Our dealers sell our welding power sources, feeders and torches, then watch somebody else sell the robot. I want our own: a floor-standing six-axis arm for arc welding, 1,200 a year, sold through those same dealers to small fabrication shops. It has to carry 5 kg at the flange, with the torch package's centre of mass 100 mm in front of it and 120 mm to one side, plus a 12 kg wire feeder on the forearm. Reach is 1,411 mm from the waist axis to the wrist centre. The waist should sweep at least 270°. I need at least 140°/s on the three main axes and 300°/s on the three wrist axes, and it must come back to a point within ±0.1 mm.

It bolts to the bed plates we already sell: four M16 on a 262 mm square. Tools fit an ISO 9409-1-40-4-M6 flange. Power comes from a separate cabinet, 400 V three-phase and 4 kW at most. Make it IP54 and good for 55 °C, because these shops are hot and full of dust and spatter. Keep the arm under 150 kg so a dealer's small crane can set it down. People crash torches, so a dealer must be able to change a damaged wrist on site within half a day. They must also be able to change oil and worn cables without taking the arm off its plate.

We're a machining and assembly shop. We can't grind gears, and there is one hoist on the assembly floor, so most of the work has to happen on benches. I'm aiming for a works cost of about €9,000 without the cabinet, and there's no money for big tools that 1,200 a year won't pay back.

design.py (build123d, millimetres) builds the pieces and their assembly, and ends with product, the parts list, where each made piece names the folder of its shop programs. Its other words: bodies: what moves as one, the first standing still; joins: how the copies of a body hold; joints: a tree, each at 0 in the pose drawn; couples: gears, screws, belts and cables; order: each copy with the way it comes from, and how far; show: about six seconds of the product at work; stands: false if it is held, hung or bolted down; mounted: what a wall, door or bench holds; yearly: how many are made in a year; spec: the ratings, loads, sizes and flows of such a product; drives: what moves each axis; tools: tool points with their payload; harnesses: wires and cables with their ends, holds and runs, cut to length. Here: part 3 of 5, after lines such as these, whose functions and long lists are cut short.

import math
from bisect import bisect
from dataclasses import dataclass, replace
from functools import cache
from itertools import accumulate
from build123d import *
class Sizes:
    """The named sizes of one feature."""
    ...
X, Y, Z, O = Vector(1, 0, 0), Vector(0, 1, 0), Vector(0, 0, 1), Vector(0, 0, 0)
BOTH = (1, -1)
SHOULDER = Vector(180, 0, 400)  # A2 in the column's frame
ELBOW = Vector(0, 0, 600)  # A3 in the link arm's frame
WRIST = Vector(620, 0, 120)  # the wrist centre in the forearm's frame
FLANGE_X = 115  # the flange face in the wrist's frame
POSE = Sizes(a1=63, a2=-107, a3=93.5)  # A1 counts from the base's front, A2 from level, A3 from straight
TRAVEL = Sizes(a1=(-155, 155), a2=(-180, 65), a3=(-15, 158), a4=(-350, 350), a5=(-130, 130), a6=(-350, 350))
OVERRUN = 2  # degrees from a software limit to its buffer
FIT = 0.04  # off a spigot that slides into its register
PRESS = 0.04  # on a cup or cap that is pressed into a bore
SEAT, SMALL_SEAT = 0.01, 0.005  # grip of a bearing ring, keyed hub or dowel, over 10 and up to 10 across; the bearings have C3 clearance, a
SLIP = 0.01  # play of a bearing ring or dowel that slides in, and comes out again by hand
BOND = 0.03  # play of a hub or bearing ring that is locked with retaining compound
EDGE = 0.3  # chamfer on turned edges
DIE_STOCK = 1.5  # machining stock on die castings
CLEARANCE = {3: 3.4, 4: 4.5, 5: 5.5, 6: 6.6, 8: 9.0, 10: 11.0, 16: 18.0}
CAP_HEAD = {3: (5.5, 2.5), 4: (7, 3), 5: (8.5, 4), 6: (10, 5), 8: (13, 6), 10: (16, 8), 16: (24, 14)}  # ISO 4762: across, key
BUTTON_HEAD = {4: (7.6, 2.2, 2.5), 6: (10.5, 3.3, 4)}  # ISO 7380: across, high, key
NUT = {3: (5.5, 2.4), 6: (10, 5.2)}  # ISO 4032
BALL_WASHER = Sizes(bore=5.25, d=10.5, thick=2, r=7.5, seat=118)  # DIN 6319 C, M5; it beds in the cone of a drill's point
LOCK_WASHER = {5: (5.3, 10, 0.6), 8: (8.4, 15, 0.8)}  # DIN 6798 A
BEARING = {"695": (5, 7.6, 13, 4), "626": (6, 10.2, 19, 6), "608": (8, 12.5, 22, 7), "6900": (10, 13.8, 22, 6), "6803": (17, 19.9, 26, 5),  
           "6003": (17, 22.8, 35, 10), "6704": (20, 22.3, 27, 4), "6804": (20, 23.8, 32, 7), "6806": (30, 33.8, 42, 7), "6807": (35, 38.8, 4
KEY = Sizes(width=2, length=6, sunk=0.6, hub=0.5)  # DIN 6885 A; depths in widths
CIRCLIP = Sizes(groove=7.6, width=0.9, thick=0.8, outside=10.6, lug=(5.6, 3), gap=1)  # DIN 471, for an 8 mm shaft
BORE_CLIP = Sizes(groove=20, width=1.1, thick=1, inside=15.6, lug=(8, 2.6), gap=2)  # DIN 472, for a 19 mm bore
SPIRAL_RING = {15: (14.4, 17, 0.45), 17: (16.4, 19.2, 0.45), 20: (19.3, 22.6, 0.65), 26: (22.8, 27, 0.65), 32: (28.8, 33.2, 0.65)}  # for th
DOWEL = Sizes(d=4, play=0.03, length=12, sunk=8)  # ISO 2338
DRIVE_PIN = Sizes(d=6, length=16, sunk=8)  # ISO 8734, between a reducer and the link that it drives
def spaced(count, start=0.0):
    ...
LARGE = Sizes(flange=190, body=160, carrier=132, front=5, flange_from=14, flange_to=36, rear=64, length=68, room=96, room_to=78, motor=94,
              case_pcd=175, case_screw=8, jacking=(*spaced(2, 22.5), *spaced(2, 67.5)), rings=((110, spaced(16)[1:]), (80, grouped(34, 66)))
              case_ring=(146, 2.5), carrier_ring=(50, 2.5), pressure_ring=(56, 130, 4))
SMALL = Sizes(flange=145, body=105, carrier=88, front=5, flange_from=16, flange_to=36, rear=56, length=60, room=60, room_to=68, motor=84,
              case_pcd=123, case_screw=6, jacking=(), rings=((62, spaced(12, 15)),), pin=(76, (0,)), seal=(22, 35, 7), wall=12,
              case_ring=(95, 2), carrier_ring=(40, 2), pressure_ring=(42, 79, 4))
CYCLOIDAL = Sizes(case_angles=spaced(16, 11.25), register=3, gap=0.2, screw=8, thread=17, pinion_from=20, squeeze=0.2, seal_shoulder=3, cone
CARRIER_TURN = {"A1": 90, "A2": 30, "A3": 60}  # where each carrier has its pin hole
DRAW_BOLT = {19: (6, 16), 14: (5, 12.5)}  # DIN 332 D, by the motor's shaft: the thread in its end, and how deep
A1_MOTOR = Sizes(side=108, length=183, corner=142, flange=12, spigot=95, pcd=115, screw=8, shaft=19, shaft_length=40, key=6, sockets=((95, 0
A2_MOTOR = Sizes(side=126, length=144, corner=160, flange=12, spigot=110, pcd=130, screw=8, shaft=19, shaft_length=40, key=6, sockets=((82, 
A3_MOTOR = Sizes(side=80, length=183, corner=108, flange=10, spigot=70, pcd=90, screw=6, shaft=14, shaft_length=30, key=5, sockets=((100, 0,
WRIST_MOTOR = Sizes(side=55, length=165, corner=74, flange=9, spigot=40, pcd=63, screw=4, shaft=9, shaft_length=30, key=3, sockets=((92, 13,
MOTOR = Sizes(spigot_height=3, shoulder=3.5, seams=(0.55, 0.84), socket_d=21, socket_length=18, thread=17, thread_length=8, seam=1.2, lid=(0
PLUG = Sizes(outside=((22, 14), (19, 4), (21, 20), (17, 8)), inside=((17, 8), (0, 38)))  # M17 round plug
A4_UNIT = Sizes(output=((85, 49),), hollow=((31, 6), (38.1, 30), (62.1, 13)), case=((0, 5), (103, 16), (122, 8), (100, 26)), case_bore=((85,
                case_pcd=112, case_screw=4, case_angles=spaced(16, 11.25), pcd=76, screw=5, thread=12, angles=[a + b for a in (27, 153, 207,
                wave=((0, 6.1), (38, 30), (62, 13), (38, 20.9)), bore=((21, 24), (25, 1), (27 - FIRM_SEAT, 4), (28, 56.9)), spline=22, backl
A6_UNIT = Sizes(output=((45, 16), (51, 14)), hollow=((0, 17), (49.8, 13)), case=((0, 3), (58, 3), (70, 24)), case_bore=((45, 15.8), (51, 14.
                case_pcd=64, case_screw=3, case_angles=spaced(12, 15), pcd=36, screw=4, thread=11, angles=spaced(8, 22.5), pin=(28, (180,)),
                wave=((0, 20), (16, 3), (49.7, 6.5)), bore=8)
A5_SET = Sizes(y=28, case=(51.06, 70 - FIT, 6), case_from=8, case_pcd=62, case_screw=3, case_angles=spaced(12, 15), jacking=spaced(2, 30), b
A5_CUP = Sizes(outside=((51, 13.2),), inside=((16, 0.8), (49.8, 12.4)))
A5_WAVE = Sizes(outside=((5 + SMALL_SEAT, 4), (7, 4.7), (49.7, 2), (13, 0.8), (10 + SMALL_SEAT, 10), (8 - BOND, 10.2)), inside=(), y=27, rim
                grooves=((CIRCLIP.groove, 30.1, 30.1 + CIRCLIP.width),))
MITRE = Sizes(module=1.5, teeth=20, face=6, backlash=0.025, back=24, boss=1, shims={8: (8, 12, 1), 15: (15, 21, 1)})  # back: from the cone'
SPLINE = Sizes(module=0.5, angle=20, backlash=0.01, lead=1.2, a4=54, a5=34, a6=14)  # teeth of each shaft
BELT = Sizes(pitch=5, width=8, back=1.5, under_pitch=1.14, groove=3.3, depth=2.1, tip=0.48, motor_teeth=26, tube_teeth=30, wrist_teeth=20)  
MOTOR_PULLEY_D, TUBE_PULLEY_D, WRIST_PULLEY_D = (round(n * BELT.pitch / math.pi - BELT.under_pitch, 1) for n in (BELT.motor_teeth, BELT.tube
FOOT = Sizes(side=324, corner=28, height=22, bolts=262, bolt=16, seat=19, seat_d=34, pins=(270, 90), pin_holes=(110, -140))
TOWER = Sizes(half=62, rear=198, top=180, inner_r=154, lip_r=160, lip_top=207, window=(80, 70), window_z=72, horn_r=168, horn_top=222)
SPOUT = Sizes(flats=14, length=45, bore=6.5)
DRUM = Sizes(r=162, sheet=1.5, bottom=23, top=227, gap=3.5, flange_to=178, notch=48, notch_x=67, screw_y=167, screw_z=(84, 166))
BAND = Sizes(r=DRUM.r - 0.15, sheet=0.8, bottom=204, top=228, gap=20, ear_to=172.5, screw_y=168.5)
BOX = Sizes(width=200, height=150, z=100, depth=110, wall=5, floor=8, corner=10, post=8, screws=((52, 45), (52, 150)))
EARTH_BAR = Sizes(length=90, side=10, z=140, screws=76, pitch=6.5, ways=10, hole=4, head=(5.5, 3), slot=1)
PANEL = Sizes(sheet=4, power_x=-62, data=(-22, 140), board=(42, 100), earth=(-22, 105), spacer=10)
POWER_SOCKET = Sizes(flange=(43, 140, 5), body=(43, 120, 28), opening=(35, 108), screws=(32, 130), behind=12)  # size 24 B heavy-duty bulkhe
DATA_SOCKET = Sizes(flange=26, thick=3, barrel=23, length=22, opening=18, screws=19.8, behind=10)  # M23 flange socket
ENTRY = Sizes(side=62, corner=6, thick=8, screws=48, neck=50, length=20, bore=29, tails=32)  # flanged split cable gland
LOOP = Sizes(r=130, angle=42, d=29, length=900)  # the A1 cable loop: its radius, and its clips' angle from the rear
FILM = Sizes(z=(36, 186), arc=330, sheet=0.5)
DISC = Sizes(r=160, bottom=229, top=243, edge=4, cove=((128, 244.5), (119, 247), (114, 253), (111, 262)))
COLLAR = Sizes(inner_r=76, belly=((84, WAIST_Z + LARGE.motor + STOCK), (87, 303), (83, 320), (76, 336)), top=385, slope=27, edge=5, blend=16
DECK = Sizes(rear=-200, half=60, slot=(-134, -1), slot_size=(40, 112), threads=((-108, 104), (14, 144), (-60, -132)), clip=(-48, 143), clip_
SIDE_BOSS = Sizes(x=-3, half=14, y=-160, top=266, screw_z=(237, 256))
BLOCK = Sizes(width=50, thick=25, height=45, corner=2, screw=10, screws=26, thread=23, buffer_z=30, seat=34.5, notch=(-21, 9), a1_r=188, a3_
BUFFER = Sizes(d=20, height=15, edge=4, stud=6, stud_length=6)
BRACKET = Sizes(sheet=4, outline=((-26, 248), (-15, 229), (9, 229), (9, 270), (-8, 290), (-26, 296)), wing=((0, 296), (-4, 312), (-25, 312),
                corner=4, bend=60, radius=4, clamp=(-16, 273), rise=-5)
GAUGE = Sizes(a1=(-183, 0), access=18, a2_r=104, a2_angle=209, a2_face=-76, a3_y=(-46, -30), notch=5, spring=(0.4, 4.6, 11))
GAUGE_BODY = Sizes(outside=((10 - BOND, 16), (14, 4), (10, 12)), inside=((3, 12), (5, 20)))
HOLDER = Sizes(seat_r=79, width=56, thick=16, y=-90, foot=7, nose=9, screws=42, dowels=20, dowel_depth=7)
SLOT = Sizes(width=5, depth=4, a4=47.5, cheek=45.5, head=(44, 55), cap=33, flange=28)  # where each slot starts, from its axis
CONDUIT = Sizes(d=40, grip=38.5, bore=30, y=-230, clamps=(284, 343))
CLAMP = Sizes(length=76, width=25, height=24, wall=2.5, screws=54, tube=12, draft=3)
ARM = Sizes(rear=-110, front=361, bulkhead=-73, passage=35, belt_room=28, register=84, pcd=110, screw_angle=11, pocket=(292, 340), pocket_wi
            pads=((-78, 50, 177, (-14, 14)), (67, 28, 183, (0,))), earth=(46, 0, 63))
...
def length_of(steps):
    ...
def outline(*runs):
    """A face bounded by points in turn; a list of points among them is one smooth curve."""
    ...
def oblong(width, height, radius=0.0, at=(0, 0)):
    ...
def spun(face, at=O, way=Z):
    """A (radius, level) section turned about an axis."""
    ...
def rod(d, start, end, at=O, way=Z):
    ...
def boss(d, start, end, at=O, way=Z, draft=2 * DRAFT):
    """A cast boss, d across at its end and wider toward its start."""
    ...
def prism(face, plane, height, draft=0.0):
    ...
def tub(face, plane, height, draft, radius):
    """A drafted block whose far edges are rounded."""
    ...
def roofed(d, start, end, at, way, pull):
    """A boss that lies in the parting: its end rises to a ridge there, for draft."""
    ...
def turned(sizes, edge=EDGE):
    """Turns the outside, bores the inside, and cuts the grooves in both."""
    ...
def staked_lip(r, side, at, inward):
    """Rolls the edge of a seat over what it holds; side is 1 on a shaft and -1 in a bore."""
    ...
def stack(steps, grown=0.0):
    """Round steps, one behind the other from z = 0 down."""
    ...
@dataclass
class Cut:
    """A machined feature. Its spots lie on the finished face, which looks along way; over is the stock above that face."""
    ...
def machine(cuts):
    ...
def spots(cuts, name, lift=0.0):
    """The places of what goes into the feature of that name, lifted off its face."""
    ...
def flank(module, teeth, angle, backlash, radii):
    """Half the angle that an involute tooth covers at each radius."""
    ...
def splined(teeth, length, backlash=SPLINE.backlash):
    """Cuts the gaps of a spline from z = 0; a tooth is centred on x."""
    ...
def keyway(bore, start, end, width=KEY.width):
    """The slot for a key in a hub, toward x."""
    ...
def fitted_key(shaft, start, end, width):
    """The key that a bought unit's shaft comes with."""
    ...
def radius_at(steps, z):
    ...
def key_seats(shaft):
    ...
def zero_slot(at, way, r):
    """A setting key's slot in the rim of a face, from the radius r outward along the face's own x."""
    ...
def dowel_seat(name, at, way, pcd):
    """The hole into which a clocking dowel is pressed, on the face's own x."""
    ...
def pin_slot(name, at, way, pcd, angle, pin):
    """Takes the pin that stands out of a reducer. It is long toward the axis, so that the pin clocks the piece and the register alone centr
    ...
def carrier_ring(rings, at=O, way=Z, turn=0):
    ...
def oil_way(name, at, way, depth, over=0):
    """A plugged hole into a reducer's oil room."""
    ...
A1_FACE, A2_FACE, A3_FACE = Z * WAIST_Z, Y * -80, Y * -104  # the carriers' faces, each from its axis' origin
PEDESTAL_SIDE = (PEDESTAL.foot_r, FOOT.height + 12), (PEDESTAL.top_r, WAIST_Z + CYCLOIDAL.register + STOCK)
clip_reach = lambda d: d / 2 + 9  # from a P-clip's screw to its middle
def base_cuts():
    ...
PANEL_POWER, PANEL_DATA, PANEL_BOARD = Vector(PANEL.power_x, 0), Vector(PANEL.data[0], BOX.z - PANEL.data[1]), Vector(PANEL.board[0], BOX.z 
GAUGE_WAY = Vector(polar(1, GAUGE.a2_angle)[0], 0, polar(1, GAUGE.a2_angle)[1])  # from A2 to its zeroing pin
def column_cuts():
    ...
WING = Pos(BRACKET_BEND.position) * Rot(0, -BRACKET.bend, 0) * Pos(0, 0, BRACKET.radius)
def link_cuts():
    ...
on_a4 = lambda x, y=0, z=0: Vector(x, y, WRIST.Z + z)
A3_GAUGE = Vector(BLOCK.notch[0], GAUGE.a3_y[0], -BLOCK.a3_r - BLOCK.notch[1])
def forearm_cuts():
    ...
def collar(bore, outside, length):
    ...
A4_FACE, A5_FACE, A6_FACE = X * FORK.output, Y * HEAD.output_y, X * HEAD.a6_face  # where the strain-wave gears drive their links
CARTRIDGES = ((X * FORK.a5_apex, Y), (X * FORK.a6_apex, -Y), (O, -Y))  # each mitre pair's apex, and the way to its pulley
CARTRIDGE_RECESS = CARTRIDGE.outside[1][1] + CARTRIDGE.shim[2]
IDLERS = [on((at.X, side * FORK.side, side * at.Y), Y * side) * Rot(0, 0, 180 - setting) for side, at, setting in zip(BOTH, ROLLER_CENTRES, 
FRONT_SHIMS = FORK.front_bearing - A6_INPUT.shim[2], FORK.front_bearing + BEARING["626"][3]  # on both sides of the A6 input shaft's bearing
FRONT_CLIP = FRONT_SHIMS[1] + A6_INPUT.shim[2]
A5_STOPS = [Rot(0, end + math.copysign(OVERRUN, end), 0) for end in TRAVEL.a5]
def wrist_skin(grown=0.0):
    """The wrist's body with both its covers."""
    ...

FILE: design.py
@cache
def fork_form():
    """The wrist's body as cast: the skin less the covers, the fork's gap and the room in which the head swings."""
    room = [(HEAD.outline[3][0] + FORK.swing - 1, HEAD.flat / 2 - 5), (HEAD.outline[-2][0] + FORK.swing, HEAD.outline[4][1]), (HEAD.outline[-2][0] + FORK.swing, FLANGE_X)]
    with BuildPart() as form:
        add(wrist_skin())
        rear, radius = WRIST_ROWS[0][:2]
        add(roofed(2 * radius - 1, -2, 0.5, X * rear, -X, Z))
        for side in BOTH:
            loft([Pos(COVER.rear + 154 - abs(z) / 28, side * (FORK.side + 23.5 - abs(z) / 28), z) * oblong(300, 40, 2) for z in (-70, 0, 70)], ruled=True, mode=Mode.SUBTRACT)
        loft([Pos(FORK.throat + 100 - abs(z) / 10, 0, z) * oblong(200, 2 * FORK.gap + abs(z) / 15, 3) for z in (-60, 0, 60)], ruled=True, mode=Mode.SUBTRACT)
        for stop in A5_STOPS:
            add(spun(outline((0, room[0][1]), *room, (0, FLANGE_X)), O, X).moved(stop), mode=Mode.SUBTRACT)
        swept = [(x - 0.3, r + 0.3) for r, x in room[:2]]
        revolve(A5_STOPS[0] * outline(*swept, *((x, -y) for x, y in swept[::-1])), Axis.Y, 2 * (TRAVEL.a5[1] + OVERRUN), mode=Mode.SUBTRACT)
        add(roofed(FORK.boss, -FORK.gap - 3, -FORK.boss_y, O, -Y, Z))
    return form.part


@cache
def fork_core():
    start, end, d = FORK.room
    return spun(outline((0, FORK.rear - 30), (14, FORK.rear - 30), (14, start - 4), (d / 2, start + 4), (d / 2, end - 4), (12, end + 12), (0, end + 12)), O, X)

@cache
def fork_cuts():
    bearing, front, floor = BEARING["6003"], BEARING["626"], Y * (A5_SLEEVE.y + length_of(A5_SLEEVE.outside[:2]))
    washer, cone = BALL_WASHER, math.radians(BALL_WASHER.seat / 2)
    ball = FORK.grip - washer.thick + math.sqrt(washer.r ** 2 - washer.bore ** 2 / 4)
    wells = A4_FACE + X * (ball - washer.r / math.sin(cone) + FORK.well / 2 / math.tan(cone))
    cuts = [Cut("face", "rear face", -X, [X * FORK.rear], 120, over=4, inner=26),
            Cut("seat", "A4 output register", -X, [X * FORK.rear], A4_UNIT.output[0][0], FORK.output - FORK.rear, inner=26),
            zero_slot(X * FORK.rear, -X, SLOT.a4),
            Cut("counterbore", "gear room", -X, [A4_FACE], FORK.gear_room, FORK.wall - FORK.output),
            Cut("seat", "input bearing seat", -X, [A4_FACE], bearing[2] + SLIP, length_of(SEAL_RING.outside) + bearing[3], inner=FORK.gear_room),
            Cut("drill", "shaft passage", -X, [X * FORK.wall], 15, FORK.throat - FORK.wall, through=True),
            Cut("seat", "end cap seat", X, [X * (FORK.throat - 1)], END_CAP.size[0], FORK.throat - 1 - END_CAP.x, 1, lead=EDGE),
            Cut("seat", "front bearing seat", X, [X * END_CAP.x], front[2] + SLIP, END_CAP.x - FRONT_SHIMS[0], lead=0),
            Cut("groove", "circlip groove", X, [X * (FRONT_CLIP + BORE_CLIP.width)], BORE_CLIP.groove, BORE_CLIP.width, inner=front[2]),
            Cut("drill", "A4 output screws", -X, ring(A4_FACE, X, A4_UNIT.pcd, A4_UNIT.angles), CLEARANCE[A4_UNIT.screw], FORK.grip, through=True),
            Cut("drill", "A4 screw wells", X, ring(X * FORK.throat, X, A4_UNIT.pcd, A4_UNIT.angles), FORK.well, FORK.throat - wells.X, point=washer.seat),
            Cut("seat", "A5 gear register", Y, [Y * FORK.side], round(A5_SET.case[1]), FORK.side - floor.Y),
            Cut("seat", "A5 sleeve register", Y, [floor], round(A5_SLEEVE.outside[1][0]), 7, through=True),
            Cut("tap", "A5 case screws", Y, ring(floor, Y, A5_SET.case_pcd, A5_SET.case_angles), A5_SET.case_screw, 6, through=True),
            replace(zero_slot(Y * -FORK.side, -Y, SLOT.cheek), depth=FORK.side - FORK.gap, through=True)]
    for side in BOTH:
        cuts.insert(0, Cut("flat", "cover face", Y * side, [(COVER.rear + 119.5, side * FORK.side, 0)], 20, over=20, size=(240, 140)))
        cuts += [Cut("tap", "cover screws", Y * side, [(x, side * FORK.side, z) for x, z in COVER.screws if (x > FORK.throat) == cheek], 4, 10 if thin else 7.5, through=thin)
                 for cheek, thin in ((True, side < 0), (False, False))]
        plug = [(FORK.plug[0], 0, side * FORK.plug[1])]
        cuts += [Cut("counterbore", "plug seat", Z * side, plug, OIL_PLUG.head + 2, over=6), Cut("tap", "oil plug", Z * side, plug, OIL_PLUG.thread, OIL_PLUG.tapped),
                 Cut("drill", "oil way", Z * side, plug, 6, FORK.plug[1] - 14, through=True),
                 Cut("tap", "idler screw", Y * side, [(IDLER.x, side * FORK.side, side * IDLER.z)], 5, 10, through=True)]
    for apex, way in CARTRIDGES:
        floor = apex + way * (FORK.side - CARTRIDGE_RECESS)
        cuts += [Cut("pocket", "cartridge recess", way, [apex + way * FORK.side], CARTRIDGE.outside[1][0] + 0.5, CARTRIDGE_RECESS),
                 Cut("seat", "cartridge bore", way, [floor], BEARING["6807"][0], 31 if apex.X else 7, through=not apex.X),
                 Cut("tap", "cartridge screws", way, ring(floor, way, CARTRIDGE.pcd, CARTRIDGE.angles), 3, 7 if apex.X else 6, through=not apex.X)]
    for stop in A5_STOPS:
        side = math.copysign(1, (stop * Pos(X)).position.Z)
        cuts.append(Cut("counterbore", "bumper hole", (stop * Pos(0, 0, -side)).position, [(stop * Pos(FORK.pad_x, 0, side * (HEAD.outline[-2][0] + FORK.swing))).position], PAD.hole, PAD.stem_length + 1, 1))
    return cuts


def make_wrist_body():
    with BuildPart() as body:
        add(fork_form())
        add(fork_core(), mode=Mode.SUBTRACT)
        machine(fork_cuts())
    return body.part


@cache
def cover_outside():
    """The far side of the wrist's skin, with a raised pad, ring and disc, and bosses for the middle screws."""
    x, width, height = COVER.pad
    centre, outer, inner, disc = COVER.ring
    with BuildPart() as relief:
        extrude(seat((x, FORK.side, 0), Y) * oblong(width, height, 3), 30)
        add(rod(outer, FORK.side, 80, X * centre, Y) - rod(inner, FORK.side, 80, X * centre, Y))
        add(rod(disc, FORK.side, 80, X * centre, Y))
        add(wrist_skin(COVER.relief), mode=Mode.INTERSECT)
    with BuildPart() as cover:
        extrude(seat((COVER.rear + 150, FORK.side - 1, 0), Y) * oblong(300, 160), 40, taper=3)
        add(wrist_skin(), mode=Mode.INTERSECT)
        add(relief.part)
        add([boss(COVER.boss[0], FORK.side, COVER.boss[1], (x, 0, z), Y) for x, z in COVER.screws if x == FORK.a6_apex])
    return cover.part


@cache
def cover_form():
    rim = lambda x, z=0: seat((x, FORK.side - 1, z), Y)
    with BuildPart() as hollow:  # leaves an even wall and a boss at each screw
        extrude(rim(COVER.rear + COVER.end_wall + 150) * oblong(300, 160), 40, taper=3)
        add(wrist_skin(-COVER.wall), mode=Mode.INTERSECT)
        add([prism(Face(Wire.make_circle(COVER.boss[0] / 2 - 1)), rim(x, z), 25, -3) for x, z in COVER.screws], mode=Mode.SUBTRACT)
    with BuildPart() as form:
        add(cover_outside())
        add(tub(oblong(2 * COVER.room_r - FORK.a5_apex, 2 * COVER.room_r, COVER.room_r), rim(FORK.a5_apex / 2), COVER.room_y - FORK.side + 1, 4, 2), mode=Mode.SUBTRACT)
        d, floor = COVER.idler_room
        add(tub(Face(Wire.make_circle(d / 2)), rim(IDLER.x, IDLER.z), floor - FORK.side + 1, 4, 2), mode=Mode.SUBTRACT)
        add(hollow.part, mode=Mode.SUBTRACT)
        for x, d in ((0, round(A5_SET.case[1])), (FORK.a5_apex, CARTRIDGE.outside[1][0]), (FORK.a6_apex, CARTRIDGE.outside[1][0])):
            add(boss(d + 1, FORK.side - 1, COVER.shallow_y, X * x, Y), mode=Mode.SUBTRACT)
    return form.part


@cache
def cover_cuts():
    return [Cut("flat", "joint face", -Y, [(COVER.rear + 108, FORK.side, 0)], 50, over=1, size=(250, 120)),
            Cut("drill", "screws", -Y, [(x, FORK.side, z) for x, z in COVER.screws], CLEARANCE[4], COVER.seat - FORK.side, through=True),
            Cut("pocket", "screw heads", Y, [(x, COVER.seat, z) for x, z in COVER.screws], 8, over=14)]


def make_wrist_cover():
    with BuildPart() as cover:
        add(cover_form())
        machine(cover_cuts())
    return cover.part


@cache
def head_form():
    side = HEAD.half + DIE_STOCK
    with BuildPart() as barrel:
        add(rod(2 * HEAD.barrel_r, -side - 2, side + 2, O, Y))
        extrude(Plane.YZ * outline((side + 1.5, 0), (side, 40), (-side, 40), (-side - 1.5, 0), (-side, -40), (side, -40)), 40, both=True, mode=Mode.INTERSECT)
    with BuildPart() as form:
        add(spun(outline((0, 0), list(HEAD.outline), (0, HEAD.outline[-1][1] + 3)), O, X))
        add(barrel.part)
    return form.part


def head_core():
    r, step, end = HEAD.room / 2, RETAINER.x + DIE_STOCK, HEAD.front + 40
    return spun(outline((0, HEAD.gear_room / 2), (13, HEAD.gear_room / 2), (14, step), (r - 4, step + 1), (r, step + 6), (r + 7, step + 9), (r + 7, end), (0, end)), O, X)


@cache
def head_cuts():
    gear, front, floor, retainer = A6_UNIT, X * HEAD.front, A6_FACE - X * length_of(A6_UNIT.case), X * RETAINER.x
    bearing, pivot, (moat, moat_y) = BEARING["6003"], BEARING["6807"], HEAD.moat
    pivot_floor = HEAD.pivot_bearing + pivot[3]
    return [Cut("face", "front face", X, [front], 96, over=4, inner=HEAD.room - 2),
            Cut("seat", "A6 gear register", X, [front], gear.case[-1][0], HEAD.front - floor.X, inner=HEAD.room - 2),
            Cut("pocket", "retainer recess", X, [floor], RETAINER.ring[1] + 2, floor.X - RETAINER.x),
            Cut("counterbore", "gear room", X, [retainer], FORK.gear_room, RETAINER.x - HEAD.gear_room),
            Cut("seat", "shaft bearing seat", X, [retainer], bearing[2] + BOND, RETAINER.x - HEAD.bearings[0], inner=FORK.gear_room),
            Cut("tap", "retainer screws", X, ring(retainer, X, RETAINER.pcd, RETAINER.angles), 3, 7),
            Cut("tap", "A6 case screws", X, ring(floor, X, gear.case_pcd, gear.case_angles), gear.case_screw, 7),
            Cut("tap", "cap screws", X, ring(front, X, HEAD.cap_pcd, HEAD.cap_angles), 3, 7),
            dowel_seat("cap dowel", front, X, HEAD.cap_pcd),
            *(Cut("face", "side", Y * side, [Y * (side * HEAD.half)], HEAD.flat, over=7) for side in BOTH),
            Cut("face", "A5 face", Y, [A5_FACE], FORK.boss + 4, over=HEAD.half - HEAD.output_y),
            Cut("spigot", "A5 seal seat", Y, [A5_FACE], HEAD.gear_seal[1], HEAD.gear_seal[2], inner=pivot[0] + SEAT),
            Cut("spigot", "A5 trunnion", Y, [A5_FACE - Y * HEAD.gear_seal[2]], moat, pivot[3] - HEAD.gear_seal[2], inner=pivot[0] + SEAT, lead=0),
            Cut("spigot", "A5 bearing relief", Y, [A5_FACE - Y * pivot[3]], moat, HEAD.output_y - pivot[3] - moat_y, inner=A5_HUB.outside[1][0], lead=0),
            Cut("seat", "A5 hub register", Y, [A5_FACE], A5_SET.boss[0], A5_HUB.outside[0][1] + 0.5),
            Cut("tap", "A5 output screws", Y, ring(A5_FACE, Y, A5_SET.pcd, A5_SET.angles), A5_SET.screw, 10),
            Cut("seat", "pivot bearing seat", -Y, [Y * -HEAD.half], pivot[2], HEAD.half + pivot_floor),
            Cut("pocket", "side room", -Y, [Y * pivot_floor], HEAD.side_room[0], -pivot_floor - HEAD.side_room[1]),
            Cut("flat", "zeroing slot", -Y, [(sum(SLOT.head) / 2, -HEAD.half, 0)], SLOT.width, SLOT.depth, size=(SLOT.head[1] - SLOT.head[0], SLOT.width)),
            Cut("counterbore", "plug seat", Z, [HEAD.plug], OIL_PLUG.head + 2, over=4), *oil_way("oil plug", HEAD.plug, Z, HEAD.plug[2] - 14)]


def make_wrist_head():
    with BuildPart() as head:
        add(head_form())
        add(head_core(), mode=Mode.SUBTRACT)
        machine(head_cuts())
    return head.part


def turned_piece(sizes, cuts, spline=0):
    with BuildPart() as piece:
        turned(sizes)
        machine(cuts)
        if spline:
            splined(spline, sizes.spline)
    return piece.part


def flange_cuts(sizes, pcd, angles, screw):
    """A ring of screw holes through a turned piece's widest step."""
    k = sizes.outside.index(max(sizes.outside))
    return [Cut("drill", "screws", Z, ring(Z * length_of(sizes.outside[:k + 1]), Z, pcd, angles), CLEARANCE[screw], sizes.outside[k][1], through=True)]


def cartridge_cuts():
    return flange_cuts(CARTRIDGE, CARTRIDGE.pcd, CARTRIDGE.angles, 3)


def a5_case_cuts(sizes):
    return flange_cuts(sizes, A5_SET.case_pcd, A5_SET.case_angles, A5_SET.case_screw)


def jacking_cuts(top, thick, angles):
    """Threads between the A5 case screws, in which screws push a ring out of the cheek."""
    return [Cut("tap", "jacking threads", Z, ring(Z * top, Z, A5_SET.case_pcd, angles), A5_SET.case_screw, thick, through=True)]


def a5_sleeve_cuts():
    return a5_case_cuts(A5_SLEEVE) + jacking_cuts(length_of(A5_SLEEVE.outside), A5_SLEEVE.outside[-1][1], A5_SLEEVE.jacking)


def a6_input_cuts():
    return [*key_seats(A6_INPUT), Cut("tap", "end screw", Z, [Z * length_of(A6_INPUT.outside)], 3, 8)]


def a5_hub_cuts():
    return flange_cuts(A5_HUB, A5_SET.pcd, A5_SET.angles, A5_SET.screw)


def eccentric_cuts():
    top, (x, d, depth) = length_of(IDLER.outside), IDLER.pin
    return [Cut("drill", "screw", Z, [(IDLER.throw, 0, top)], CLEARANCE[5], top, through=True),
            Cut("counterbore", "screw head", Z, [(IDLER.throw, 0, top)], 9, top - IDLER.grip),
            Cut("drill", "spanner hole", Z, [(x, 0, top)], d, depth)]


def cap_cuts():
    return [zero_slot(Z * length_of(CAP.outside), Z, SLOT.cap), *flange_cuts(CAP, HEAD.cap_pcd, HEAD.cap_angles, 3),
            Cut("ream", "dowel", Z, ring(Z * length_of(CAP.outside[:2]), Z, HEAD.cap_pcd, (0,)), DOWEL.d + DOWEL.play, CAP.outside[1][1], through=True)]


def tool_flange_cuts():
    face = Z * length_of(TOOL_FLANGE.outside)
    screws = ring(face, Z, A6_UNIT.pcd, A6_UNIT.angles)
    return [Cut("tap", "tool threads", Z, ring(face, Z, TOOL_FLANGE.pcd, spaced(4, 45)), 6, 9),
            Cut("ream", "tool pin hole", Z, ring(face, Z, TOOL_FLANGE.pcd, (0,)), 6, 8),
            Cut("drill", "screws", Z, screws, CLEARANCE[A6_UNIT.screw], face.Z - TOOL_FLANGE.inside[0][1], through=True),
            Cut("counterbore", "screw heads", Z, screws, *TOOL_FLANGE.heads),
            pin_slot("drive pin", Z * TOOL_FLANGE.inside[0][1], -Z, A6_UNIT.pin[0], *A6_UNIT.pin[1], DRIVE_PIN),
            zero_slot(Z * length_of(TOOL_FLANGE.outside[:2]), Z, SLOT.flange)]


def make_bearing_cartridge():
    return turned_piece(CARTRIDGE, cartridge_cuts())


def make_idler_eccentric():
    return turned_piece(IDLER, eccentric_cuts())


def make_idler_roller():
    return turned_piece(ROLLER, [])


def make_cross_shaft():
    return turned_piece(CROSS_SHAFT, key_seats(CROSS_SHAFT))


def make_a5_input_shaft():
    return turned_piece(A5_INPUT, key_seats(A5_INPUT), SPLINE.a5)


def make_a6_input_shaft():
    return turned_piece(A6_INPUT, a6_input_cuts(), SPLINE.a6)


def make_head_shaft():
    return turned_piece(HEAD_SHAFT, key_seats(HEAD_SHAFT))


def make_seal_ring():
    return turned_piece(SEAL_RING, [])


def make_a5_bearing_sleeve():
    """Its rim is staked over the bearing, and the two are renewed as one."""
    with BuildPart() as sleeve:
        add(turned_piece(A5_SLEEVE, a5_sleeve_cuts()))
        staked_lip(radius_at(A5_SLEEVE.inside, 0), -1, O, Z)
    return sleeve.part


def make_a5_hub():
    return turned_piece(A5_HUB, a5_hub_cuts())


def make_a5_gear_cap():
    return turned_piece(A5_CAP, a5_case_cuts(A5_CAP))


def drilled_ring(size, pcd, angles, screw):
    with BuildPart() as part:
        add(collar(*size))
        with Locations(*ring(O, Z, pcd, angles)):
            Hole(CLEARANCE[screw] / 2)
    return part.part


def make_bearing_retainer():
    return drilled_ring(RETAINER.ring, RETAINER.pcd, RETAINER.angles, 3)


def make_cartridge_shim():
    return drilled_ring(CARTRIDGE.shim, CARTRIDGE.pcd, CARTRIDGE.angles, 3)


def make_head_cap():
    return turned_piece(CAP, cap_cuts())


def make_tool_flange():
    return turned_piece(TOOL_FLANGE, tool_flange_cuts())


# ================================================================ bought parts
def hex_socket(key, top, depth):
    extrude(Pos(0, 0, top - depth) * outline(*(polar(key / math.sqrt(3), a) for a in spaced(6))), depth, mode=Mode.SUBTRACT)


@cache
def cap_screw(d, length):
    across, key = CAP_HEAD[d]
    with BuildPart() as screw:
        turned(Sizes(outside=((across, d),), inside=()), d / 12)
        add(rod(d, -length, 0))
        hex_socket(key, d, 0.55 * d)
    return screw.part


@cache
def button_screw(d, length):
    across, height, key = BUTTON_HEAD[d]
    with BuildPart() as screw:
        revolve(Plane.XZ * outline((0, -length), (d / 2, -length), (d / 2, 0), (across / 2, 0), [(across / 2, 0.15 * height), (0.39 * across, 0.62 * height), (0.24 * across, height)], (0, height)), Axis.Z)
        hex_socket(key, height, 0.6 * height)
    return screw.part


def set_screw(d, length):
    with BuildPart() as screw:
        add(rod(d, -length, 0))
        hex_socket(d / 2, 0, length / 2)
    return screw.part


def nut(d):
    flats, height = NUT[d]
    with BuildPart() as part:
        extrude(outline(*(polar(flats / math.sqrt(3), a) for a in spaced(6))), height)
        Hole(d / 2)
    return part.part


def spacer():
    with BuildPart() as part:
        extrude(outline(*(polar(SPACER.flats / math.sqrt(3), a) for a in spaced(6))), PANEL.spacer)
        add(rod(3, -SPACER.stud, 0))
        add(rod(3, PANEL.spacer - SPACER.socket, PANEL.spacer), mode=Mode.SUBTRACT)
    return part.part


@cache
def oil_plug():
    with BuildPart() as plug:
        add([rod(OIL_PLUG.head, 0, OIL_PLUG.height), rod(OIL_PLUG.thread, -OIL_PLUG.length, 0)])
        hex_socket(OIL_PLUG.key, OIL_PLUG.height, 5)
    return plug.part


def drain_spout():
    with BuildPart() as spout:
        extrude(outline(*(polar(SPOUT.flats / math.sqrt(3), a) for a in spaced(6))), SPOUT.length)
        add(rod(OIL_PLUG.thread, -OIL_PLUG.length, 0))
        Hole(SPOUT.bore / 2)
        add(rod(OIL_PLUG.thread, SPOUT.length - OIL_PLUG.tapped, SPOUT.length), mode=Mode.SUBTRACT)
    return spout.part


def cup_plug(d, height, wall):
    """It is open toward z = 0."""
    return turned_piece(Sizes(outside=((d + PRESS, height),), inside=((d - 2 * wall, height - wall), (0, wall))), [])


def slide_film():
    (foot_r, foot), (top_r, top) = PEDESTAL_SIDE
    side = [(foot_r + (top_r - foot_r) * (z - foot) / (top - foot), z) for z in FILM.z]
    with BuildPart() as film:
        revolve(Rot(0, 0, -90 - FILM.arc / 2) * (Plane.XZ * outline(*side, *((r + FILM.sheet, z) for r, z in side[::-1]))), Axis.Z, FILM.arc)
    return film.part


def barbs(hole, depth):
    """The (radius, level) line down a soft stem that is pushed into a hole."""
    tip = hole / 2 + RIB.grip
    root = tip - RIB.rise
    return [(root, 0), *((r, -z) for z in range(1, depth - 1, RIB.pitch) for r in (root, tip)), (root, -depth)]


def blanking_plug(d, depth):
    with BuildPart() as plug:
        revolve(Plane.XZ * outline((0, 2), (d / 2 + 3, 2), (d / 2 + 3, 0), *barbs(d, depth), (d / 2 - 2, -depth), (d / 2 - 2, 0), (0, 0)), Axis.Z)
    return plug.part


def cable_gland():
    with BuildPart() as gland:
        extrude(oblong(ENTRY.side, ENTRY.side, ENTRY.corner), ENTRY.thick)
        add(rod(ENTRY.neck, -ENTRY.length, 0))
        Hole(ENTRY.bore / 2)
        fillet(gland.edges().group_by(Axis.Z)[0], 4)
        with Locations(*corners(ENTRY.screws, ENTRY.screws)):
            Hole(CLEARANCE[5] / 2)
    return gland.part


def raceway(number, gap):
    """The inner ring's outside, with the groove in which the balls run."""
    _, ring_d, _, width = BEARING[number]
    land, r, depth = 0.3 * width + gap, ring_d / 2 + gap, width / 8
    return spun(outline((0, 0), (r, 0), (r, land), (r - depth, land), (r - depth, width - land), (r, width - land), (r, width), (0, width)))


@cache
def inner_ring(number):
    with BuildPart() as part:
        add(raceway(number, 0))
        Hole(BEARING[number][0] / 2)
    return part.part


@cache
def outer_ring(number):
    """With the balls, cage and seals."""
    with BuildPart() as part:
        add(rod(BEARING[number][2], 0, BEARING[number][3]))
        add(raceway(number, 0.03), mode=Mode.SUBTRACT)
    return part.part


def o_ring(bore, cord):
    with BuildPart() as part:
        Torus((bore + cord) / 2, cord / 2)
    return part.part


def ring_groove(size, level, depth):
    bore, cord = size
    return rod(bore + 2.6 * cord, level - depth, level + depth) - rod(bore - 0.2 * cord, level - depth, level + depth)


def lip_seal(bore, outside, width):
    """Its open side, toward the lubricant, is z = 0."""
    r, rim, wall = bore / 2, outside / 2, min(2, (outside - bore) / 5)
    with BuildPart() as seal:
        revolve(Plane.XZ * outline((rim, 0), (rim, width), (r + wall / 4, width), (r - wall / 10, wall), (r + wall / 4, 0.4 * wall), (r + wall, 0.4 * wall),
                                   (r + wall, width - wall), (rim - wall, width - wall), (rim - wall, 0)), Axis.Z)
    return seal.part


def parallel_key():
    with BuildPart() as key:
        extrude(oblong(KEY.length, KEY.width, KEY.width / 2), KEY.width)
    return key.part


def circlip():
    with BuildPart() as clip:
        with BuildSketch():
            Circle(CIRCLIP.outside / 2)
            add(oblong(*CIRCLIP.lug, 1, (0, CIRCLIP.outside / 2)))
            Circle(CIRCLIP.groove / 2, mode=Mode.SUBTRACT)
            Rectangle(CIRCLIP.gap, CIRCLIP.outside, align=(Align.CENTER, Align.MIN), mode=Mode.SUBTRACT)
        extrude(amount=CIRCLIP.thick)
    return clip.part


def bore_clip():
    with BuildPart() as clip:
        with BuildSketch():
            Circle(BORE_CLIP.groove / 2)
            Circle(BORE_CLIP.inside / 2, mode=Mode.SUBTRACT)
            add(oblong(*BORE_CLIP.lug, 1, (0, BORE_CLIP.inside / 2 - 0.5)))
            Rectangle(BORE_CLIP.gap, BORE_CLIP.groove, align=(Align.CENTER, Align.MIN), mode=Mode.SUBTRACT)
        extrude(amount=BORE_CLIP.thick)
    return clip.part


def spiral_ring(size):
    with BuildPart() as clip:
        add(collar(*SPIRAL_RING[size]))
        extrude(oblong(CIRCLIP.gap, size, at=(0, size / 2)), 1, mode=Mode.SUBTRACT)
    return clip.part


def ball_washer():
    washer = BALL_WASHER
    with BuildPart() as part:
        add(rod(washer.d, -washer.thick - 1, 0))
        with Locations(Z * (math.sqrt(washer.r ** 2 - washer.bore ** 2 / 4) - washer.thick)):
            Sphere(washer.r, mode=Mode.INTERSECT)
        Hole(washer.bore / 2)
    return part.part


def dowel(length=DOWEL.length, d=DOWEL.d):
    return turned_piece(Sizes(outside=((d, length),), inside=()), [])


def earth_bar():
    """The wires come in from y; its clamping screws face the box's opening, as its own two do."""
    ways, (across, height) = GridLocations(EARTH_BAR.pitch, 0, EARTH_BAR.ways, 1).locations, EARTH_BAR.head
    with BuildPart() as bar:
        extrude(oblong(EARTH_BAR.length, EARTH_BAR.side), EARTH_BAR.side)
        with GridLocations(EARTH_BAR.screws, 0, 2, 1):
            Hole(CLEARANCE[5] / 2)
        add([rod(EARTH_BAR.hole, 1 - EARTH_BAR.side / 2, EARTH_BAR.side, at.position + Z * (EARTH_BAR.side / 2), Y) for at in ways], mode=Mode.SUBTRACT)
        add([rod(across, EARTH_BAR.side, EARTH_BAR.side + height, at.position) for at in ways])
        extrude(Pos(0, 0, EARTH_BAR.side + height) * oblong(EARTH_BAR.length, EARTH_BAR.slot), -EARTH_BAR.slot, mode=Mode.SUBTRACT)
    return bar.part


def buffer():
    with BuildPart() as part:
        add(rod(BUFFER.d, 0, BUFFER.height))
        fillet(part.edges().group_by(Axis.Z)[-1], BUFFER.edge)
        add(rod(BUFFER.stud, -BUFFER.stud_length, 0))
    return part.part


def bumper():
    with BuildPart() as part:
        revolve(Plane.XZ * outline((0, PAD.height), (PAD.d / 2, PAD.height), (PAD.d / 2, 0), *barbs(PAD.hole, PAD.stem_length), (0, -PAD.stem_length)), Axis.Z)
    return part.part


def p_clip(d, grip=0):
    """Its screw is at the origin, and the cables run along y. grip: the bore of a rib that sits in a conduit's corrugation."""
    middle = (clip_reach(d), 0, d / 2 + CLIP.thick)
    with BuildPart() as clip:
        extrude(oblong(clip_reach(d) + CLIP.tab - 1, CLIP.width, at=((clip_reach(d) - CLIP.tab - 1) / 2, 0)), CLIP.thick)
        add(rod(d + 2 * CLIP.thick, -CLIP.width / 2, CLIP.width / 2, middle, Y))
        add([rod(d, -CLIP.width, CLIP.width, middle, Y), rod(CLEARANCE[6], 0, CLIP.thick)], mode=Mode.SUBTRACT)
        if grip:
            add(collar(grip, d + CLIP.thick, CLIP.rib).moved(on(middle, Y) * Pos(0, 0, -CLIP.rib / 2)))
    return clip.part


def socket_mouth(motor, k):
    back, aside, height = motor.sockets[k]
    return Vector(height, aside, -back) + motor.plug_way * MOTOR.socket_length


def jack_threads(motor):
    """From where to where the tension screw's thread runs, in each side of a wrist motor's flange."""
    return [[Vector(0, side * (motor.side / 2 - depth), -motor.flange / 2) for depth in (0, JACK.thread)] for side in BOTH if motor is WRIST_MOTOR]


def centre_threads(motor):
    """The draw bolt's thread in the end of a main motor's shaft: its size, from and to."""
    return [(d, Z * motor.shaft_length, Z * (motor.shaft_length - depth)) for shaft, (d, depth) in DRAW_BOLT.items() if shaft == motor.shaft]


def rotor_stack(motor, gap=0.0):
    return rod(0.55 * motor.side + 2 * gap, -0.55 * motor.length - gap, -motor.flange - 6 + gap)


@cache
def motor_housing(motor):
    """Stator, brake and resolver housings with their seams, the screwed end lid and the two angled sockets; the shaft points along z. The wrist motors' screws are a size under their holes."""
    hole, head = motor.pcd / math.sqrt(8), CAP_HEAD[motor.screw][0]
    notch = hole - head / 2 - 1.5
    levels = [motor.flange, *(round(f * motor.length) for f in MOTOR.seams), motor.length]
    with BuildPart() as housing:
        with BuildSketch():
            Rectangle(motor.side, motor.side)
            Circle(motor.corner / 2, mode=Mode.INTERSECT)
            with Locations(*corners(2 * hole, 2 * hole)):
                Circle(CLEARANCE[motor.screw + (motor is WRIST_MOTOR)] / 2, mode=Mode.SUBTRACT)
        extrude(amount=-motor.flange)
        for start, end, inset in zip(levels, levels[1:], (1, 0, 1.6)):
            with BuildSketch(Plane.XY.offset(-end)):
                Rectangle(motor.side - inset, motor.side - inset)
                with Locations(*corners(2 * notch + motor.side, 2 * notch + motor.side)):
                    RectangleRounded(motor.side, motor.side, head / 2 + 2.5, mode=Mode.SUBTRACT)
            extrude(amount=end - start)
            chamfer(housing.edges().group_by(Axis.Z)[0], 1.5 if end == motor.length else MOTOR.seam)
        share, rise = MOTOR.lid
        extrude(Pos(0, 0, -motor.length - rise) * oblong(share * motor.side, share * motor.side, 0.2 * motor.side), rise)
        add([rod(MOTOR.lid_head[0], 0, MOTOR.lid_head[1], at, -Z) for at in ring(Z * (-motor.length - rise), Z, MOTOR.lid_screws * motor.side, spaced(4, 45))])
        add(rod(motor.spigot - FIT, 0, MOTOR.spigot_height))
        for k, (back, aside, height) in enumerate(motor.sockets):
            elbow = Vector(height, aside, -back)
            extrude(seat((motor.side / 2 - 1, aside, -back), X) * oblong(25, 25, 3), 7)
            add([rod(MOTOR.socket_d - 3, motor.side / 2 - height, 0, elbow, X), rod(MOTOR.socket_d, -12, MOTOR.socket_length, elbow, motor.plug_way),
                 rod(MOTOR.thread, 0, MOTOR.thread_length, socket_mouth(motor, k), motor.plug_way)])
        add([rotor_stack(motor, 0.5), rod(motor.shaft + 3.06, 15 - motor.length, MOTOR.spigot_height),
             *(rod(JACK.screw, 0, JACK.thread, start, (end - start).normalized()) for start, end in jack_threads(motor))], mode=Mode.SUBTRACT)
    return housing.part


@cache
def motor_rotor(motor):
    with BuildPart() as rotor:
        add([rotor_stack(motor), rod(motor.shaft + 3, 16 - motor.length, MOTOR.shoulder), rod(motor.shaft, 0, motor.shaft_length)])
        fitted_key(motor.shaft, 10, motor.shaft_length - 1, motor.key)
        for d, start, end in centre_threads(motor):
            add(rod(d, end.Z, start.Z), mode=Mode.SUBTRACT)
    return rotor.part


@cache
def round_plug():
    with BuildPart() as plug:
        turned(PLUG, 0.6)
    return plug.part


@cache
def reducer_case(gear):
    with BuildPart() as case:
        add([rod(gear.body - FIT, gear.front, gear.rear), rod(gear.flange, gear.flange_from, gear.flange_to)])
        chamfer(case.edges().filter_by(GeomType.CIRCLE).group_by(SortBy.RADIUS)[-1], 1)
        Hole(gear.carrier / 2 + 0.03)
        with Locations(*ring(O, Z, gear.case_pcd, CYCLOIDAL.case_angles)):
            Hole(CLEARANCE[gear.case_screw] / 2)
        for at in ring(O, Z, gear.case_pcd, gear.jacking):
            add(rod(gear.case_screw, gear.flange_from, gear.flange_to, at), mode=Mode.SUBTRACT)
        add(ring_groove(gear.case_ring, gear.rear, gear.case_ring[1] * (1 - CYCLOIDAL.squeeze) - CYCLOIDAL.gap), mode=Mode.SUBTRACT)
    return case.part


@cache
def reducer_carrier(gear):
    with BuildPart() as carrier:
        add(rod(gear.carrier - FIT, 0, gear.length))
        Hole(gear.seal[0] / 2 + 1)
        add([rod(CYCLOIDAL.screw, 0, CYCLOIDAL.thread, p) for p in carrier_ring(gear.rings)], mode=Mode.SUBTRACT)
        add([rod(DRIVE_PIN.d - SEAT, 0, DRIVE_PIN.sunk, p) for p in carrier_ring([gear.pin])], mode=Mode.SUBTRACT)
        add(ring_groove(gear.carrier_ring, 0, gear.carrier_ring[1] * (1 - CYCLOIDAL.squeeze)), mode=Mode.SUBTRACT)
    return carrier.part


def input_gear(gear, motor):
    """The reducer's pinion with its keyed sleeve, as a draw bolt holds it against the shoulder of the motor's shaft; a cone leads the sleeve into the seal."""
    sleeve, shank, start, end = gear.seal[0] / 2, 0.35 * gear.seal[0], motor.shaft_length + 8, gear.motor - CYCLOIDAL.pinion_from
    with BuildPart() as pinion:
        revolve(Plane.XZ * outline((0, MOTOR.shoulder), (sleeve, MOTOR.shoulder), (sleeve, start), (shank, start + CYCLOIDAL.cone), (shank, end), (0, end)), Axis.Z)
        add(rod(motor.shaft + BOND, 0, motor.shaft_length + 1), mode=Mode.SUBTRACT)
        keyway(motor.shaft, 0, motor.shaft_length, motor.key)
        Hole(CLEARANCE[DRAW_BOLT[motor.shaft][0]] / 2)
    return pinion.part


def wave_case(gear):
    with BuildPart() as case:
        add(stack(gear.case, -FIT))
        add(stack(gear.case_bore, 0.06), mode=Mode.SUBTRACT)
        with Locations(*ring(O, Z, gear.case_pcd, gear.case_angles)):
            Hole(CLEARANCE[gear.case_screw] / 2)
    return case.part


def wave_output(gear):
    """The bearing's inner ring, tapped from the load's side, with the flexspline."""
    with BuildPart() as output:
        add(stack(gear.output, -FIT))
        add([*stack(gear.hollow), *(rod(gear.screw, -gear.thread, 0, p) for p in ring(O, Z, gear.pcd, gear.angles))], mode=Mode.SUBTRACT)
    return output.part


def a4_case():
    """With a dowel hole in its flange, and A4's fixed zeroing slot in its front."""
    with BuildPart() as case:
        add(wave_case(A4_UNIT))
        machine([zero_slot(Z * -A4_UNIT.case[0][1], Z, SLOT.a4)])
        with Locations(X * (A4_UNIT.case_pcd / 2)):
            Hole((DOWEL.d - SEAT) / 2)
    return case.part


def a5_case():
    with BuildPart() as case:
        add(drilled_ring(A5_SET.case, A5_SET.case_pcd, A5_SET.case_angles, A5_SET.case_screw))
        machine(jacking_cuts(A5_SET.case[2], A5_SET.case[2], A5_SET.jacking))
    return case.part


def a6_output():
    with BuildPart() as output:
        add(wave_output(A6_UNIT))
        add([rod(DRIVE_PIN.d - SEAT, -DRIVE_PIN.sunk, 0, p) for p in ring(O, Z, *A6_UNIT.pin)], mode=Mode.SUBTRACT)
    return output.part

def a4_wave_generator():
    """Hollow, with a spline at z = 0 and a seat for the A5 input shaft's rear bearing."""
    steps = ((SPLINE.module * (SPLINE.a4 + 2), A4_UNIT.spline), *A4_UNIT.wave[:0:-1])
    with BuildPart() as wave:
        turned(Sizes(outside=steps, inside=A4_UNIT.bore, nose=SPLINE.lead))
        splined(SPLINE.a4, A4_UNIT.spline, A4_UNIT.backlash)
    return wave.part


def a5_flexspline():
    with BuildPart() as cup:
        turned(A5_CUP, 0)
        add(collar(*A5_SET.boss))
        with Locations(*ring(O, Z, A5_SET.pcd, A5_SET.angles)):
            Hole(CLEARANCE[A5_SET.screw] / 2)
    return cup.part


def a5_wave_generator():
    """The cam with its flexible bearing, on a keyed shaft for the pulley."""
    with BuildPart() as wave:
        turned(A5_WAVE, 0)
        add(collar(*A5_WAVE.rim).moved(Pos(0, 0, length_of(A5_WAVE.outside[:2]))))
        fitted_key(8, A5_WAVE.keys[0] - KEY.length / 2, A5_WAVE.keys[0] + KEY.length / 2, KEY.width)
    return wave.part


def a6_wave_generator():
    with BuildPart() as wave:
        add(stack(A6_UNIT.wave))
        Hole(A6_UNIT.bore / 2)
        keyway(A6_UNIT.bore, -length_of(A6_UNIT.wave), 0)
    return wave.part


@cache
def mitre_gear(bore):
    """Its cone's apex is the origin, and a tooth is centred on x."""
    pitch_r, slant = MITRE.module * MITRE.teeth / 2, math.sqrt(2)
    toe = 1 - MITRE.face / (pitch_r * slant)
    heel = lambda modules: (pitch_r + modules * MITRE.module / slant, pitch_r - modules * MITRE.module / slant)
    tip, rim, hub, shoulder = heel(1), heel(-1.8), max(9, bore / 2 + 3.5), bore / 2 + 2
    side = flank(MITRE.module, MITRE.teeth * slant, 20, MITRE.backlash, [pitch_r * slant + k * MITRE.module for k in (-1.25, -0.6, 0, 0.55, 1.1)])
    side = [(r / (2 * pitch_r * slant - r), a * slant) for r, a in side]
    gap = lambda z: Pos(0, 0, z) * outline(*(polar(z * k, a) for k, a in side), *(polar(z * k, 360 / MITRE.teeth - a) for k, a in side[::-1]))
    with BuildPart() as gear:
        revolve(Plane.XZ * outline((bore / 2, toe * rim[1]), (toe * rim[0], toe * rim[1]), (toe * tip[0], toe * tip[1]), tip, rim, (hub, rim[1]), (hub, MITRE.back - MITRE.boss),
                                   (shoulder, MITRE.back - MITRE.boss), (shoulder, MITRE.back), (bore / 2, MITRE.back)), Axis.Z)
        cutter = Solid.make_loft([gap(8).outer_wire(), gap(18).outer_wire()], ruled=True)
        add([cutter.moved(Rot(0, 0, a)) for a in spaced(MITRE.teeth)], mode=Mode.SUBTRACT)
        keyway(bore, 0, MITRE.back)
    return gear.part


def lap(wheels, grown):
    """The face inside a line that runs anticlockwise round wheels (x, y, d); a wheel with a negative d lies outside it."""
    circles, spans = [(Vector(x, y), d / 2 + grown) for x, y, d in wheels], []
    for (a, a_r), (b, b_r) in zip(circles, circles[1:] + circles[:1]):
        out = (b - a).normalized().rotate(Axis.Z, -math.degrees(math.acos((a_r - b_r) / (b - a).length)))
        spans.append((a + out * a_r, b + out * b_r))
    with BuildSketch() as sketch:
        with BuildLine():
            for (start, end), (following, _) in zip(spans, spans[1:] + spans[:1]):
                Line(start, end)
                TangentArc(end, following, tangent=end - start)
        make_face()
    return sketch.face()


def belt(*wheels):
    with BuildPart() as band:
        for grown, mode in ((BELT.back, Mode.ADD), (0, Mode.SUBTRACT)):
            extrude(lap(wheels, grown), BELT.width / 2, both=True, mode=mode)
    return band.part


def wrist_belt(apex, roller):
    return belt((0, 0, WRIST_PULLEY_D), (roller.X - apex, -roller.Y, -ROLLER.outside[0][0] - 2 * BELT.back), (-apex, 0, WRIST_PULLEY_D))


def power_housing():
    with BuildPart() as housing:
        for width, length, height in (POWER_SOCKET.flange, POWER_SOCKET.body):
            extrude(oblong(width, length, 5), height)
        extrude(oblong(*POWER_SOCKET.opening, 2), POWER_SOCKET.body[2], mode=Mode.SUBTRACT)
        with Locations(*corners(*POWER_SOCKET.screws)):
            Hole(CLEARANCE[4] / 2)
    return housing.part


def power_insert():
    width, length = POWER_SOCKET.opening
    with BuildPart() as insert:
        extrude(oblong(width, length, 2), POWER_SOCKET.body[2] - 6)
        extrude(oblong(width - 2, length - 2, 2), -POWER_SOCKET.behind)
    return insert.part


def data_housing():
    with BuildPart() as housing:
        extrude(oblong(DATA_SOCKET.flange, DATA_SOCKET.flange, 3), DATA_SOCKET.thick)
        add(rod(DATA_SOCKET.barrel - 1, 0, DATA_SOCKET.length))
        Hole(DATA_SOCKET.opening / 2)
        with Locations(*corners(DATA_SOCKET.screws, DATA_SOCKET.screws)):
            Hole(CLEARANCE[3] / 2)
    return housing.part


def data_insert():
    with BuildPart() as insert:
        add(rod(DATA_SOCKET.opening, -DATA_SOCKET.behind, DATA_SOCKET.length - 8))
    return insert.part


# ================================================================ places
COLUMN = Rot(0, 0, POSE.a1 - 90)
LINK_ARM = COLUMN * Pos(SHOULDER) * Rot(0, POSE.a2 + 90, 0)
FOREARM = LINK_ARM * Pos(ELBOW) * Rot(0, POSE.a3 - 90, 0)
HAND = FOREARM * Pos(WRIST)


def each(part, places, frame=Location()):
    return [frame * place * part for place in places]


def turned_over(places, grip):
    """The same holes from their far side."""
    return [place * Pos(0, 0, -grip) * Rot(180, 0, 0) for place in places]


def screw_ring(frame, level, pcd, angles):
    return [frame * Pos(p) for p in ring(Z * level, Z, pcd, angles)]


def motor_screws(frame, motor):
    return turned_over(screw_ring(frame, 0, motor.pcd, spaced(4, 45)), motor.flange)


def keys_of(frame, shaft):
    return [frame * place for cut in key_seats(shaft) for place in spots([cut], cut.name, -cut.depth)]


REDUCERS = [COLUMN * on(A1_FACE, Z), COLUMN * on(SHOULDER + A2_FACE, Y), FOREARM * on(A3_FACE, Y)]
CARRIERS = [frame * Rot(0, 0, turn) for frame, turn in zip((on(A1_FACE, Z), LINK_ARM * on(A2_FACE, Y), LINK_ARM * on(ELBOW + A3_FACE, Y)), CARRIER_TURN.values())]
PLATE = FOREARM * on(on_a4(ARM.rear), -X, Y)
MOTORS = [COLUMN * on(A1_FACE + Z * LARGE.motor, -Z, -X), COLUMN * on(SHOULDER + A2_FACE + Y * LARGE.motor, -Y, -Z), FOREARM * on(A3_FACE + Y * SMALL.motor, -Y, -Z),
          *(FOREARM * on(on_a4(ARM.rear - MOTOR_PLATE.thick, k * MOTOR_PLATE.pitch), X, -Z) for k in (1, -1, 0))]
MOTOR_SIZES = [A1_MOTOR, A2_MOTOR, A3_MOTOR, *[WRIST_MOTOR] * 3]
POWER_PLUGS, SIGNAL_PLUGS = ([frame * on(socket_mouth(motor, k), motor.plug_way) for frame, motor in zip(MOTORS, MOTOR_SIZES)] for k in (0, 1))
BOX_PLACE = on((0, TOWER.rear, BOX.z), Y)
GLAND_PLACE = on((0, TOWER.rear + BOX.floor, TOWER.window_z), Y)
GLAND_SCREWS = [GLAND_PLACE * Pos(x, y, ENTRY.thick) for x, y in corners(ENTRY.screws, ENTRY.screws)]
PANEL_PLACE = BOX_PLACE * Pos(0, 0, BOX.depth)
POWER_PLACE, DATA_PLACE = (PANEL_PLACE * Pos(at + Z * PANEL.sheet) for at in (PANEL_POWER, PANEL_DATA))
BOARD_PLACE = PANEL_PLACE * on(PANEL_BOARD - Z * PANEL.spacer, -Z, -X)
EARTH_BAR_PLACE = on((0, TOWER.rear + BOX.floor + LOCK_WASHER[5][2], EARTH_BAR.z), Y)
EARTH_POINTS = [on((PANEL.earth[0], TOWER.rear + BOX.depth, PANEL.earth[1]), -Y, -Z), COLUMN * on(COLLAR.earth, -Y, -X), FOREARM * on(ARM.earth, -Z, -X)]  # x: the way the wire leaves
DRUM_PLACE, BAND_PLACE = Pos(0, 0, (DRUM.top + DRUM.bottom) / 2), Pos(0, 0, (BAND.top + BAND.bottom) / 2) * Rot(0, 0, 180)
LOOP_CLIPS = [Rot(0, 0, 90 - LOOP.angle) * on((LOOP.r - clip_reach(LOOP.d), 0, FOOT.height), Z),
              COLUMN * Rot(0, 0, 180 - LOOP.angle) * on((LOOP.r - clip_reach(LOOP.d), 0, DISC.bottom), -Z)]
TRUNK_CLIPS = [*(FOREARM * on((x, TRUNK.y - clip_reach(TRUNK.d), TRUNK.z + TRUNK.d / 2 + CLIP.thick), -Z, Y) for x in TRUNK.clips),
               COLUMN * on((*DECK.trunk_clip, DISC.top), Z) * Rot(0, 0, DECK.trunk_turn)]
BRANCH_CLIP = COLUMN * on((*DECK.clip, DISC.top), Z, -Y)
BLOCKS = [COLUMN * on((BLOCK.a1_r, 0, DISC.bottom), -Z, Y), LINK_ARM * on((0, BLOCK.a3_y, ELBOW.Z - BLOCK.a3_r), Y)]
BRACKET_PLACE = COLUMN * on(Y * SIDE_BOSS.y, -Y)
CONDUIT_CLIP = BRACKET_PLACE * WING * Pos(*BRACKET.clamp, BRACKET.sheet) * Rot(0, 0, BRACKET.rise - 90) * Pos(-clip_reach(CONDUIT.d), 0)
CONDUIT_HEAD = FOREARM * on((GLAND.x, OUTRIGGER.y[0], GLAND.z), -Y)
CLAMPS = [LINK_ARM * on((0, CONDUIT.y, z), Y * side) for side in BOTH for z in CONDUIT.clamps]
HOLDER_PLACE = LINK_ARM * on(GAUGE_WAY * HOLDER.seat_r + Y * (HOLDER.y + HOLDER.thick / 2), -Y, GAUGE_WAY.cross(-Y))
GAUGES = [COLUMN * Pos(*GAUGE.a1, DISC.top - GAUGE_BODY.outside[0][1]), HOLDER_PLACE * Pos(0, GAUGE.a2_r - HOLDER.seat_r),
          FOREARM * on(A3_GAUGE, Y)]
along_arm = lambda x, y=0: FOREARM * on(on_a4(x, y), X)
along_hand = lambda x: HAND * on(X * x, X)
TUBE_PULLEYS = [along_arm(A4_PULLEY.x), along_arm(A5_PULLEY.x)]
MOTOR_PULLEYS = [frame * on(Z * (MOTOR.shoulder + length_of(wheel.outside)), -Z) for frame, wheel in zip(MOTORS[3:], (A4_MOTOR_PULLEY, A5_MOTOR_PULLEY))]
A6_SHAFT_PLACE = along_arm(A6_SHAFT.x) * Rot(0, 0, 180)
HOUSINGS = [HAND * on(apex, way) for apex, way in CARTRIDGES]
CROSS_SHAFTS = [frame * Rot(0, 0, 180 / MITRE.teeth) for frame in HOUSINGS]
MITRES, HOLLOW_MITRE = [*CROSS_SHAFTS, HAND * on(X * FORK.a6_apex, -X), along_hand(0)], HAND * on(X * FORK.a5_apex, -X)
WRIST_PULLEYS = [frame * Pos(0, 0, WRIST_PULLEY.y) for frame in CROSS_SHAFTS]
A4_GEAR, A6_GEAR = HAND * on(A4_FACE, X), HAND * on(A6_FACE, X)
A4_WAVE_PLACE = A4_GEAR * Pos(0, 0, -length_of(A4_UNIT.wave) - A4_UNIT.spline)
along_a5 = lambda y: HAND * on(Y * y, Y)
BEARINGS = {"608": [frame * Pos(0, 0, y) for frame in HOUSINGS for y in CARTRIDGE.bearings], "626": [along_hand(FORK.front_bearing)],
            "6003": [along_hand(x) for x in (*HEAD.bearings, FORK.output + length_of(SEAL_RING.outside))], "6704": [A4_WAVE_PLACE * Pos(0, 0, length_of(A4_UNIT.bore[:2]))],
            "6804": [along_arm(A4_PULLEY.x + A4_PULLEY.undercuts[0][2])], "6803": [HAND * idler * Pos(0, 0, IDLER.outside[0][1]) for idler in IDLERS],
            "6806": [along_arm(ARM.bulkhead)], "6807": [along_a5(HEAD.pivot_bearing)], "695": [along_a5(A5_WAVE.y)], "6900": [along_a5(A5_WAVE.y + length_of(A5_WAVE.outside[:4]))]}
KEYS = [*keys_of(along_hand(A6_INPUT.x), A6_INPUT), *keys_of(along_hand(HEAD_SHAFT.x), HEAD_SHAFT),
        *(key for frame in CROSS_SHAFTS for key in keys_of(frame * Pos(0, 0, CROSS_SHAFT.y), CROSS_SHAFT)),
        *keys_of(along_arm(A4_TUBE.x), A4_TUBE), *keys_of(along_arm(A5_TUBE.x), A5_TUBE), *keys_of(along_hand(A5_INPUT.x), A5_INPUT)]
CIRCLIPS = [*(frame * Pos(0, 0, CROSS_SHAFT.y + CROSS_SHAFT.grooves[0][1]) for frame in CROSS_SHAFTS), along_a5(A5_WAVE.y + A5_WAVE.grooves[0][1]),
            along_hand(HEAD_SHAFT.x + HEAD_SHAFT.grooves[0][1])]
flange_levels = lambda wheel, flange: (wheel.teeth[0] - flange[2], wheel.teeth[1])
ring_height = lambda size: size[1] * (1 - CYCLOIDAL.squeeze) / 2
case_ring_at = lambda gear: Pos(0, 0, gear.rear + CYCLOIDAL.gap - ring_height(gear.case_ring))
pinion_end = lambda gear, lift=0: Pos(0, 0, gear.motor - CYCLOIDAL.pinion_from + lift)
hub_grip = lambda gear: gear.wall + gear.pressure_ring[2]
seal_at = lambda gear: Pos(0, 0, gear.room_to + CYCLOIDAL.seal_shoulder)

if __name__ == "__main__":
    base, column, link, arm, fork, head = base_cuts(), column_cuts(), link_cuts(), forearm_cuts(), fork_cuts(), head_cuts()
    clamp_screws = lambda lift: spots(link, "clamp screws", 2 * CLAMP.height + lift)
